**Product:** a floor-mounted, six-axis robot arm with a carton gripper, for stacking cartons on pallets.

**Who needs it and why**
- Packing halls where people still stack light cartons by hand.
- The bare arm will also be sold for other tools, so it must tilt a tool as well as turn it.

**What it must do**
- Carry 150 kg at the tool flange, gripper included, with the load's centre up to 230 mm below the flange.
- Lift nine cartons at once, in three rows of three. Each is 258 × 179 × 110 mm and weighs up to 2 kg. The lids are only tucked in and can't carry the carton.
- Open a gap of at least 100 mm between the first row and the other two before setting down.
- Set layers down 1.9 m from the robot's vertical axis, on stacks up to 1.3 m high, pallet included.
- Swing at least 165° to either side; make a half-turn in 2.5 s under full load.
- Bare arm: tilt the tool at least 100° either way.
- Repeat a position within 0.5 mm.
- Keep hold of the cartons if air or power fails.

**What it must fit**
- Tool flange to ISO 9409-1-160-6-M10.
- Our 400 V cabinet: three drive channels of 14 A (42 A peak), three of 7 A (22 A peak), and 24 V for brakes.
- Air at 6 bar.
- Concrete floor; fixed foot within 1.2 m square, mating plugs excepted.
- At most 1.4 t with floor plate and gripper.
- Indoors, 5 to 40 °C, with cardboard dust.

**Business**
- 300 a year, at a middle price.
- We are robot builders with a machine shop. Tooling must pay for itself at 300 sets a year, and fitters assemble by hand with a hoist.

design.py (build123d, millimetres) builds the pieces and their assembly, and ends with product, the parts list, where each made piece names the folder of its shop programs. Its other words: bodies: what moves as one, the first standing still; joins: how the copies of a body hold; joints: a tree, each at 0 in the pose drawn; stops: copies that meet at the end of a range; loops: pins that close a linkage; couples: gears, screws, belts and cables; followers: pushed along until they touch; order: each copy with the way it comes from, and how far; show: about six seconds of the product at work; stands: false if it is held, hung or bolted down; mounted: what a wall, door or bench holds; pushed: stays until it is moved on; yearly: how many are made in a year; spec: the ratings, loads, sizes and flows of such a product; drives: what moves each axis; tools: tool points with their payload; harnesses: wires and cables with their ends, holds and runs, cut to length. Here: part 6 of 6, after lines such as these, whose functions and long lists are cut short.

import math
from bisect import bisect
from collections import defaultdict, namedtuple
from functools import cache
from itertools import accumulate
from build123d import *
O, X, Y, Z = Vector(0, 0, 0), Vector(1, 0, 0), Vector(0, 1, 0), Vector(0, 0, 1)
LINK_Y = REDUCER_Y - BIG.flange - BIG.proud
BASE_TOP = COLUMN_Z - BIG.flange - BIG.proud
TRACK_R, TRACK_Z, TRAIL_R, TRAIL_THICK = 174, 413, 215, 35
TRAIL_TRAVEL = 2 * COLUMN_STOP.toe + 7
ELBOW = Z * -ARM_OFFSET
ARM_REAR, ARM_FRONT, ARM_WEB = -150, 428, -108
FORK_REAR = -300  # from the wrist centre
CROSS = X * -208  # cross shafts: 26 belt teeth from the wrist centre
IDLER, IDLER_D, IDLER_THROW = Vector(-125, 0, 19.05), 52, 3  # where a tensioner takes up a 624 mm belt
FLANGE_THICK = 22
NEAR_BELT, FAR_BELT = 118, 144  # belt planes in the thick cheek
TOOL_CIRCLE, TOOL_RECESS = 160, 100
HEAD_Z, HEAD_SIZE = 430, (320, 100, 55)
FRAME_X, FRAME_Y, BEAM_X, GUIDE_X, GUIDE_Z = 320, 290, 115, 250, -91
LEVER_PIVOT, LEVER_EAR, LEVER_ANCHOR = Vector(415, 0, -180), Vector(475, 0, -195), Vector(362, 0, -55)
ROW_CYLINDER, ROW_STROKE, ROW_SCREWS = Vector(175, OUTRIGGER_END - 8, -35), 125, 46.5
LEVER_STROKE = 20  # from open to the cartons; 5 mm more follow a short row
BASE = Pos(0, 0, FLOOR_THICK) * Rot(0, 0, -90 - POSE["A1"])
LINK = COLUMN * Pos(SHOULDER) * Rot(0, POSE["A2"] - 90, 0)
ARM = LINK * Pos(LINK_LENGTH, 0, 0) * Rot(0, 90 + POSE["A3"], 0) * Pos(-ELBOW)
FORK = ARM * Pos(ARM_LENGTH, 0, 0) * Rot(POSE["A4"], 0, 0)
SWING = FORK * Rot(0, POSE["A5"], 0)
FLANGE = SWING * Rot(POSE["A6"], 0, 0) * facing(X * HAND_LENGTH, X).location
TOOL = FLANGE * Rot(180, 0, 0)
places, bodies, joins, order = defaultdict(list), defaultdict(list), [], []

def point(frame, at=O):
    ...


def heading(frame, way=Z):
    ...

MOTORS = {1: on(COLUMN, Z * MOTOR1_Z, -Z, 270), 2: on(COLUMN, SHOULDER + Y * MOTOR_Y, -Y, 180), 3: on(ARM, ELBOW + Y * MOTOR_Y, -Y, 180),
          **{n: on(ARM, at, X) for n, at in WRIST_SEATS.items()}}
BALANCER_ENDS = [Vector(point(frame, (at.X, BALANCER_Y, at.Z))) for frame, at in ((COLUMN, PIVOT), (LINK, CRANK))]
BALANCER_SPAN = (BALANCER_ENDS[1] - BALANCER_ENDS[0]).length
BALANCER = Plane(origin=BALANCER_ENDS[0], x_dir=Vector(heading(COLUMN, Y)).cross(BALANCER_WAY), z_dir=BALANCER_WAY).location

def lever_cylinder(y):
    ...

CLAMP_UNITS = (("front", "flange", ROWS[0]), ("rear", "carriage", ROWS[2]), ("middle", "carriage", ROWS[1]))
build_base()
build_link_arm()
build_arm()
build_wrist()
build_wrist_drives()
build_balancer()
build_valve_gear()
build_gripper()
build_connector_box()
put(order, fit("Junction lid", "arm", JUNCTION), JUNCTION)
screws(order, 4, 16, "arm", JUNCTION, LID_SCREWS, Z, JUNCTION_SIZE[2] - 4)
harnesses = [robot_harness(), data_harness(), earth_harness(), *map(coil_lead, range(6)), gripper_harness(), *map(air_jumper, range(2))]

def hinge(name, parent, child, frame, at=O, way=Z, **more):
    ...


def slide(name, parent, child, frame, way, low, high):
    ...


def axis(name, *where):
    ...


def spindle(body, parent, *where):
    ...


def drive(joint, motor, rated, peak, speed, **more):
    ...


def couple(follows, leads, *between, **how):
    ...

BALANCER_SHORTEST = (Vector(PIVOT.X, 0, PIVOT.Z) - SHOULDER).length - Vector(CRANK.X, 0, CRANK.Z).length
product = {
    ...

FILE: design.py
    "joints": [
        axis("A1", "base", "column", BASE, Z * BASE_TOP), axis("A2", "column", "link arm", LINK, Y * LINK_Y, Y),
        axis("A3", "link arm", "arm", ARM, ELBOW + Y * LINK_Y, Y), axis("A4", "arm", "fork", FORK, X * FORK_REAR, X),
        axis("A5", "fork", "swing", FORK, O, Y), axis("A6", "swing", "flange", FLANGE, Z * -FLANGE_THICK),
        spindle("rotor 1", "column", MOTORS[1]), spindle("rotor 2", "column", MOTORS[2]), spindle("rotor 3", "arm", MOTORS[3]),
        spindle("rotor 4", "arm", MOTORS[4]), spindle("shaft 4", "arm", ARM, X * ARM_WEB, X),
        spindle("rotor 5", "arm", MOTORS[5]), spindle("shaft 5", "fork", FORK, CROSS, -X),
        spindle("cross shaft 5", "fork", FORK, CROSS, Y), spindle("swing shaft", "fork", FORK, O, Y),
        spindle("shaft 6", "fork", FORK, CROSS, -X), spindle("cross shaft 6", "fork", FORK, CROSS, -Y),
        spindle("hollow shaft", "swing", FORK, O, -Y), spindle("flange shaft", "swing", SWING, O, X),
        spindle("near tensioner", "fork", FORK, IDLER - Y * NEAR_BELT, -Y), spindle("far tensioner", "fork", FORK, IDLER - Y * FAR_BELT, Y),
        hinge("trailing stop", "base", "trailing stop", BASE, Z * TRACK_Z, range=[-TRAIL_TRAVEL, TRAIL_TRAVEL], lifts_off=True),
        hinge("balancer swing", "column", "balancer", BALANCER, O, Y, range=[-9, 20]),
        slide("balancer stroke", "balancer", "balancer rod", BALANCER, Z, BALANCER_SHORTEST - BALANCER_SPAN - 1, BALANCER_SHORTEST - BALANCER_SPAN + 256),
        slide("row shift", "flange", "carriage", TOOL * Pos(GUIDE_X, 0, GUIDE_Z), Y, 0, ROW_STROKE),
        *[joint for name, body, y in CLAMP_UNITS for joint in (
            hinge(f"{name} cylinder swing", body, f"{name} cylinder", TOOL, LEVER_ANCHOR + Y * y, Y, range=[-7, 0]),
            slide(f"{name} clamp", f"{name} cylinder", f"{name} rod", lever_cylinder(y), Z, -LEVER_STROKE, 0),
            hinge(f"{name} lever", body, f"{name} lever", TOOL, LEVER_PIVOT + Y * y, Y, range=[-26, 0]))]],
    "stops": [{"joint": "trailing stop", "at": s * TRAIL_TRAVEL, "between": ["Trailing stop-1", "Base-1"]} for s in (-1, 1)],
    "followers": [{"joint": "trailing stop", "between": ["Trailing stop-1", "Crash damper-1", "Crash damper-2"], "pushed": True}],
    "loops": [{"between": ["balancer rod", "link arm"], "at": list(BALANCER_ENDS[1]), "axis": heading(LINK, Y)},
              *[{"between": [f"{name} rod", f"{name} lever"], "at": point(TOOL, LEVER_EAR + Y * y), "axis": heading(TOOL, Y)} for name, _, y in CLAMP_UNITS]],
    "couples": [
        couple("rotor 1", "A1", "Main reducer input gear-1", "Main reducer output-1", ratio=185, unit=True),
        couple("rotor 2", "A2", "Main reducer input gear-2", "Main reducer output-2", ratio=-185, unit=True),
        couple("rotor 3", "A3", "Elbow reducer input gear-1", "Elbow reducer output-1", ratio=185, unit=True),
        couple("shaft 4", "A4", "Wrist reducer hollow eccentric-1", "Wrist reducer output-1", ratio=-90, unit=True),
        couple("rotor 4", "shaft 4", "Motor pulley-1", "Outer shaft pulley-1", belt="Motor belt-1"),
        couple("swing shaft", "A5", "Swing reducer eccentric-1", "Swing reducer case-1", ratio=91, unit=True),
        couple("cross shaft 5", "swing shaft", "Plain far pulley-1", "Far pulley-1", belt="Cheek belt-2"),
        couple("shaft 5", "cross shaft 5", "Large mitre gear-1", "Large mitre gear-2", ratio=-1),
        couple("rotor 5", "shaft 5", "Motor pulley-2", "Middle shaft pulley-1", belt="Motor belt-2"),  # and once more for each turn of axis 4
        couple("flange shaft", "A6", "Wrist reducer eccentric-1", "Wrist reducer output-2", ratio=-90, unit=True),
        couple("hollow shaft", "flange shaft", "Small mitre gear-3", "Small mitre gear-2", ratio=-1),
        couple("cross shaft 6", "hollow shaft", "Plain near pulley-1", "Near pulley-1", belt="Cheek belt-1"),
        couple("near tensioner", "hollow shaft", "Tensioner roller-1", "Near pulley-1", belt="Cheek belt-1", crossed=True),
        couple("far tensioner", "swing shaft", "Tensioner roller-2", "Far pulley-1", belt="Cheek belt-2", crossed=True),
        couple("shaft 6", "cross shaft 6", "Central mitre gear-1", "Small mitre gear-1", ratio=-1)],
    # Ratings: the motor's standstill or peak torque, times the ratio, times 0.85 (main axes) or 0.75 (wrist); axis 3's peak and the wrist are cut to what their gearing bears.
    # They hold at rest and over a cycle; the speeds are the most that an axis reaches, not with the rated torque without end.
    "drives": [
        drive("A1", "Main motor {}-1", 4200, 12500, 97), drive("A2", "Main motor {}-2", 4200, 12500, 97), drive("A3", "Main motor {}-3", 4200, 9000, 97),
        drive("A4", "Wrist motor {}-1", 780, 1960, 160), drive("A5", "Wrist motor {}-2", 780, 1960, 158, **{"with": "A4"}),
        drive("A6", "Wrist motor {}-3", 740, 1800, 200, **{"with": "A4"}),  # its motor turns with axis 5 as well
        {"joint": "row shift", "by": ["Row cylinder body-1", "Row cylinder rod-1"], "rated": 690, "peak": 990, "speed": 300},
        *[{"joint": f"{name} clamp", "by": [f"Lever cylinder body-{k}", f"Lever cylinder rod-{k}"], "rated": 340, "peak": 480, "speed": 200} for k, (name, _, _) in enumerate(CLAMP_UNITS, 1)]],
    "tools": [{"on": "Tool flange-1", "at": point(FLANGE, Z * 230), "payload_kg": 150}],
    "harnesses": harnesses,
    "order": order,
    "show": [{"move": {"A2": -18, "A3": -7, "A5": 25}, "seconds": 1},
             {"move": {"A1": 70, "A2": -25, "A3": -15, "A4": 10, "A5": 40, "A6": 30}, "seconds": 1.3},
             {"move": {"A1": 140, "A2": -12, "A3": -8, "A4": 0, "A5": 20, "A6": 50, "row shift": ROW_STROKE}, "seconds": 1.3},
             {"move": {"A2": 2, "A3": 4, "A5": -6}, "seconds": 1},
             {"move": {f"{name} clamp": -LEVER_STROKE for name, _, _ in CLAMP_UNITS}, "seconds": 0.5}],
    "stands": False,
    "mounted": ["Floor plate-1"],
    "spec": {"grams": 1210000, "volts": 400, "mates": [["Tool flange-1", f"PCD {TOOL_CIRCLE}"]],
             "loads": [{"in": "Balancer barrel-1", "bar": 115}],
             "flows": [{"of": "oil", "bar": 115, "in": point(BALANCER, (24, 0, HEAD_Z - 20)), "out": point(places["Accumulator"][0], Z * 10), "bore": 4}]}}
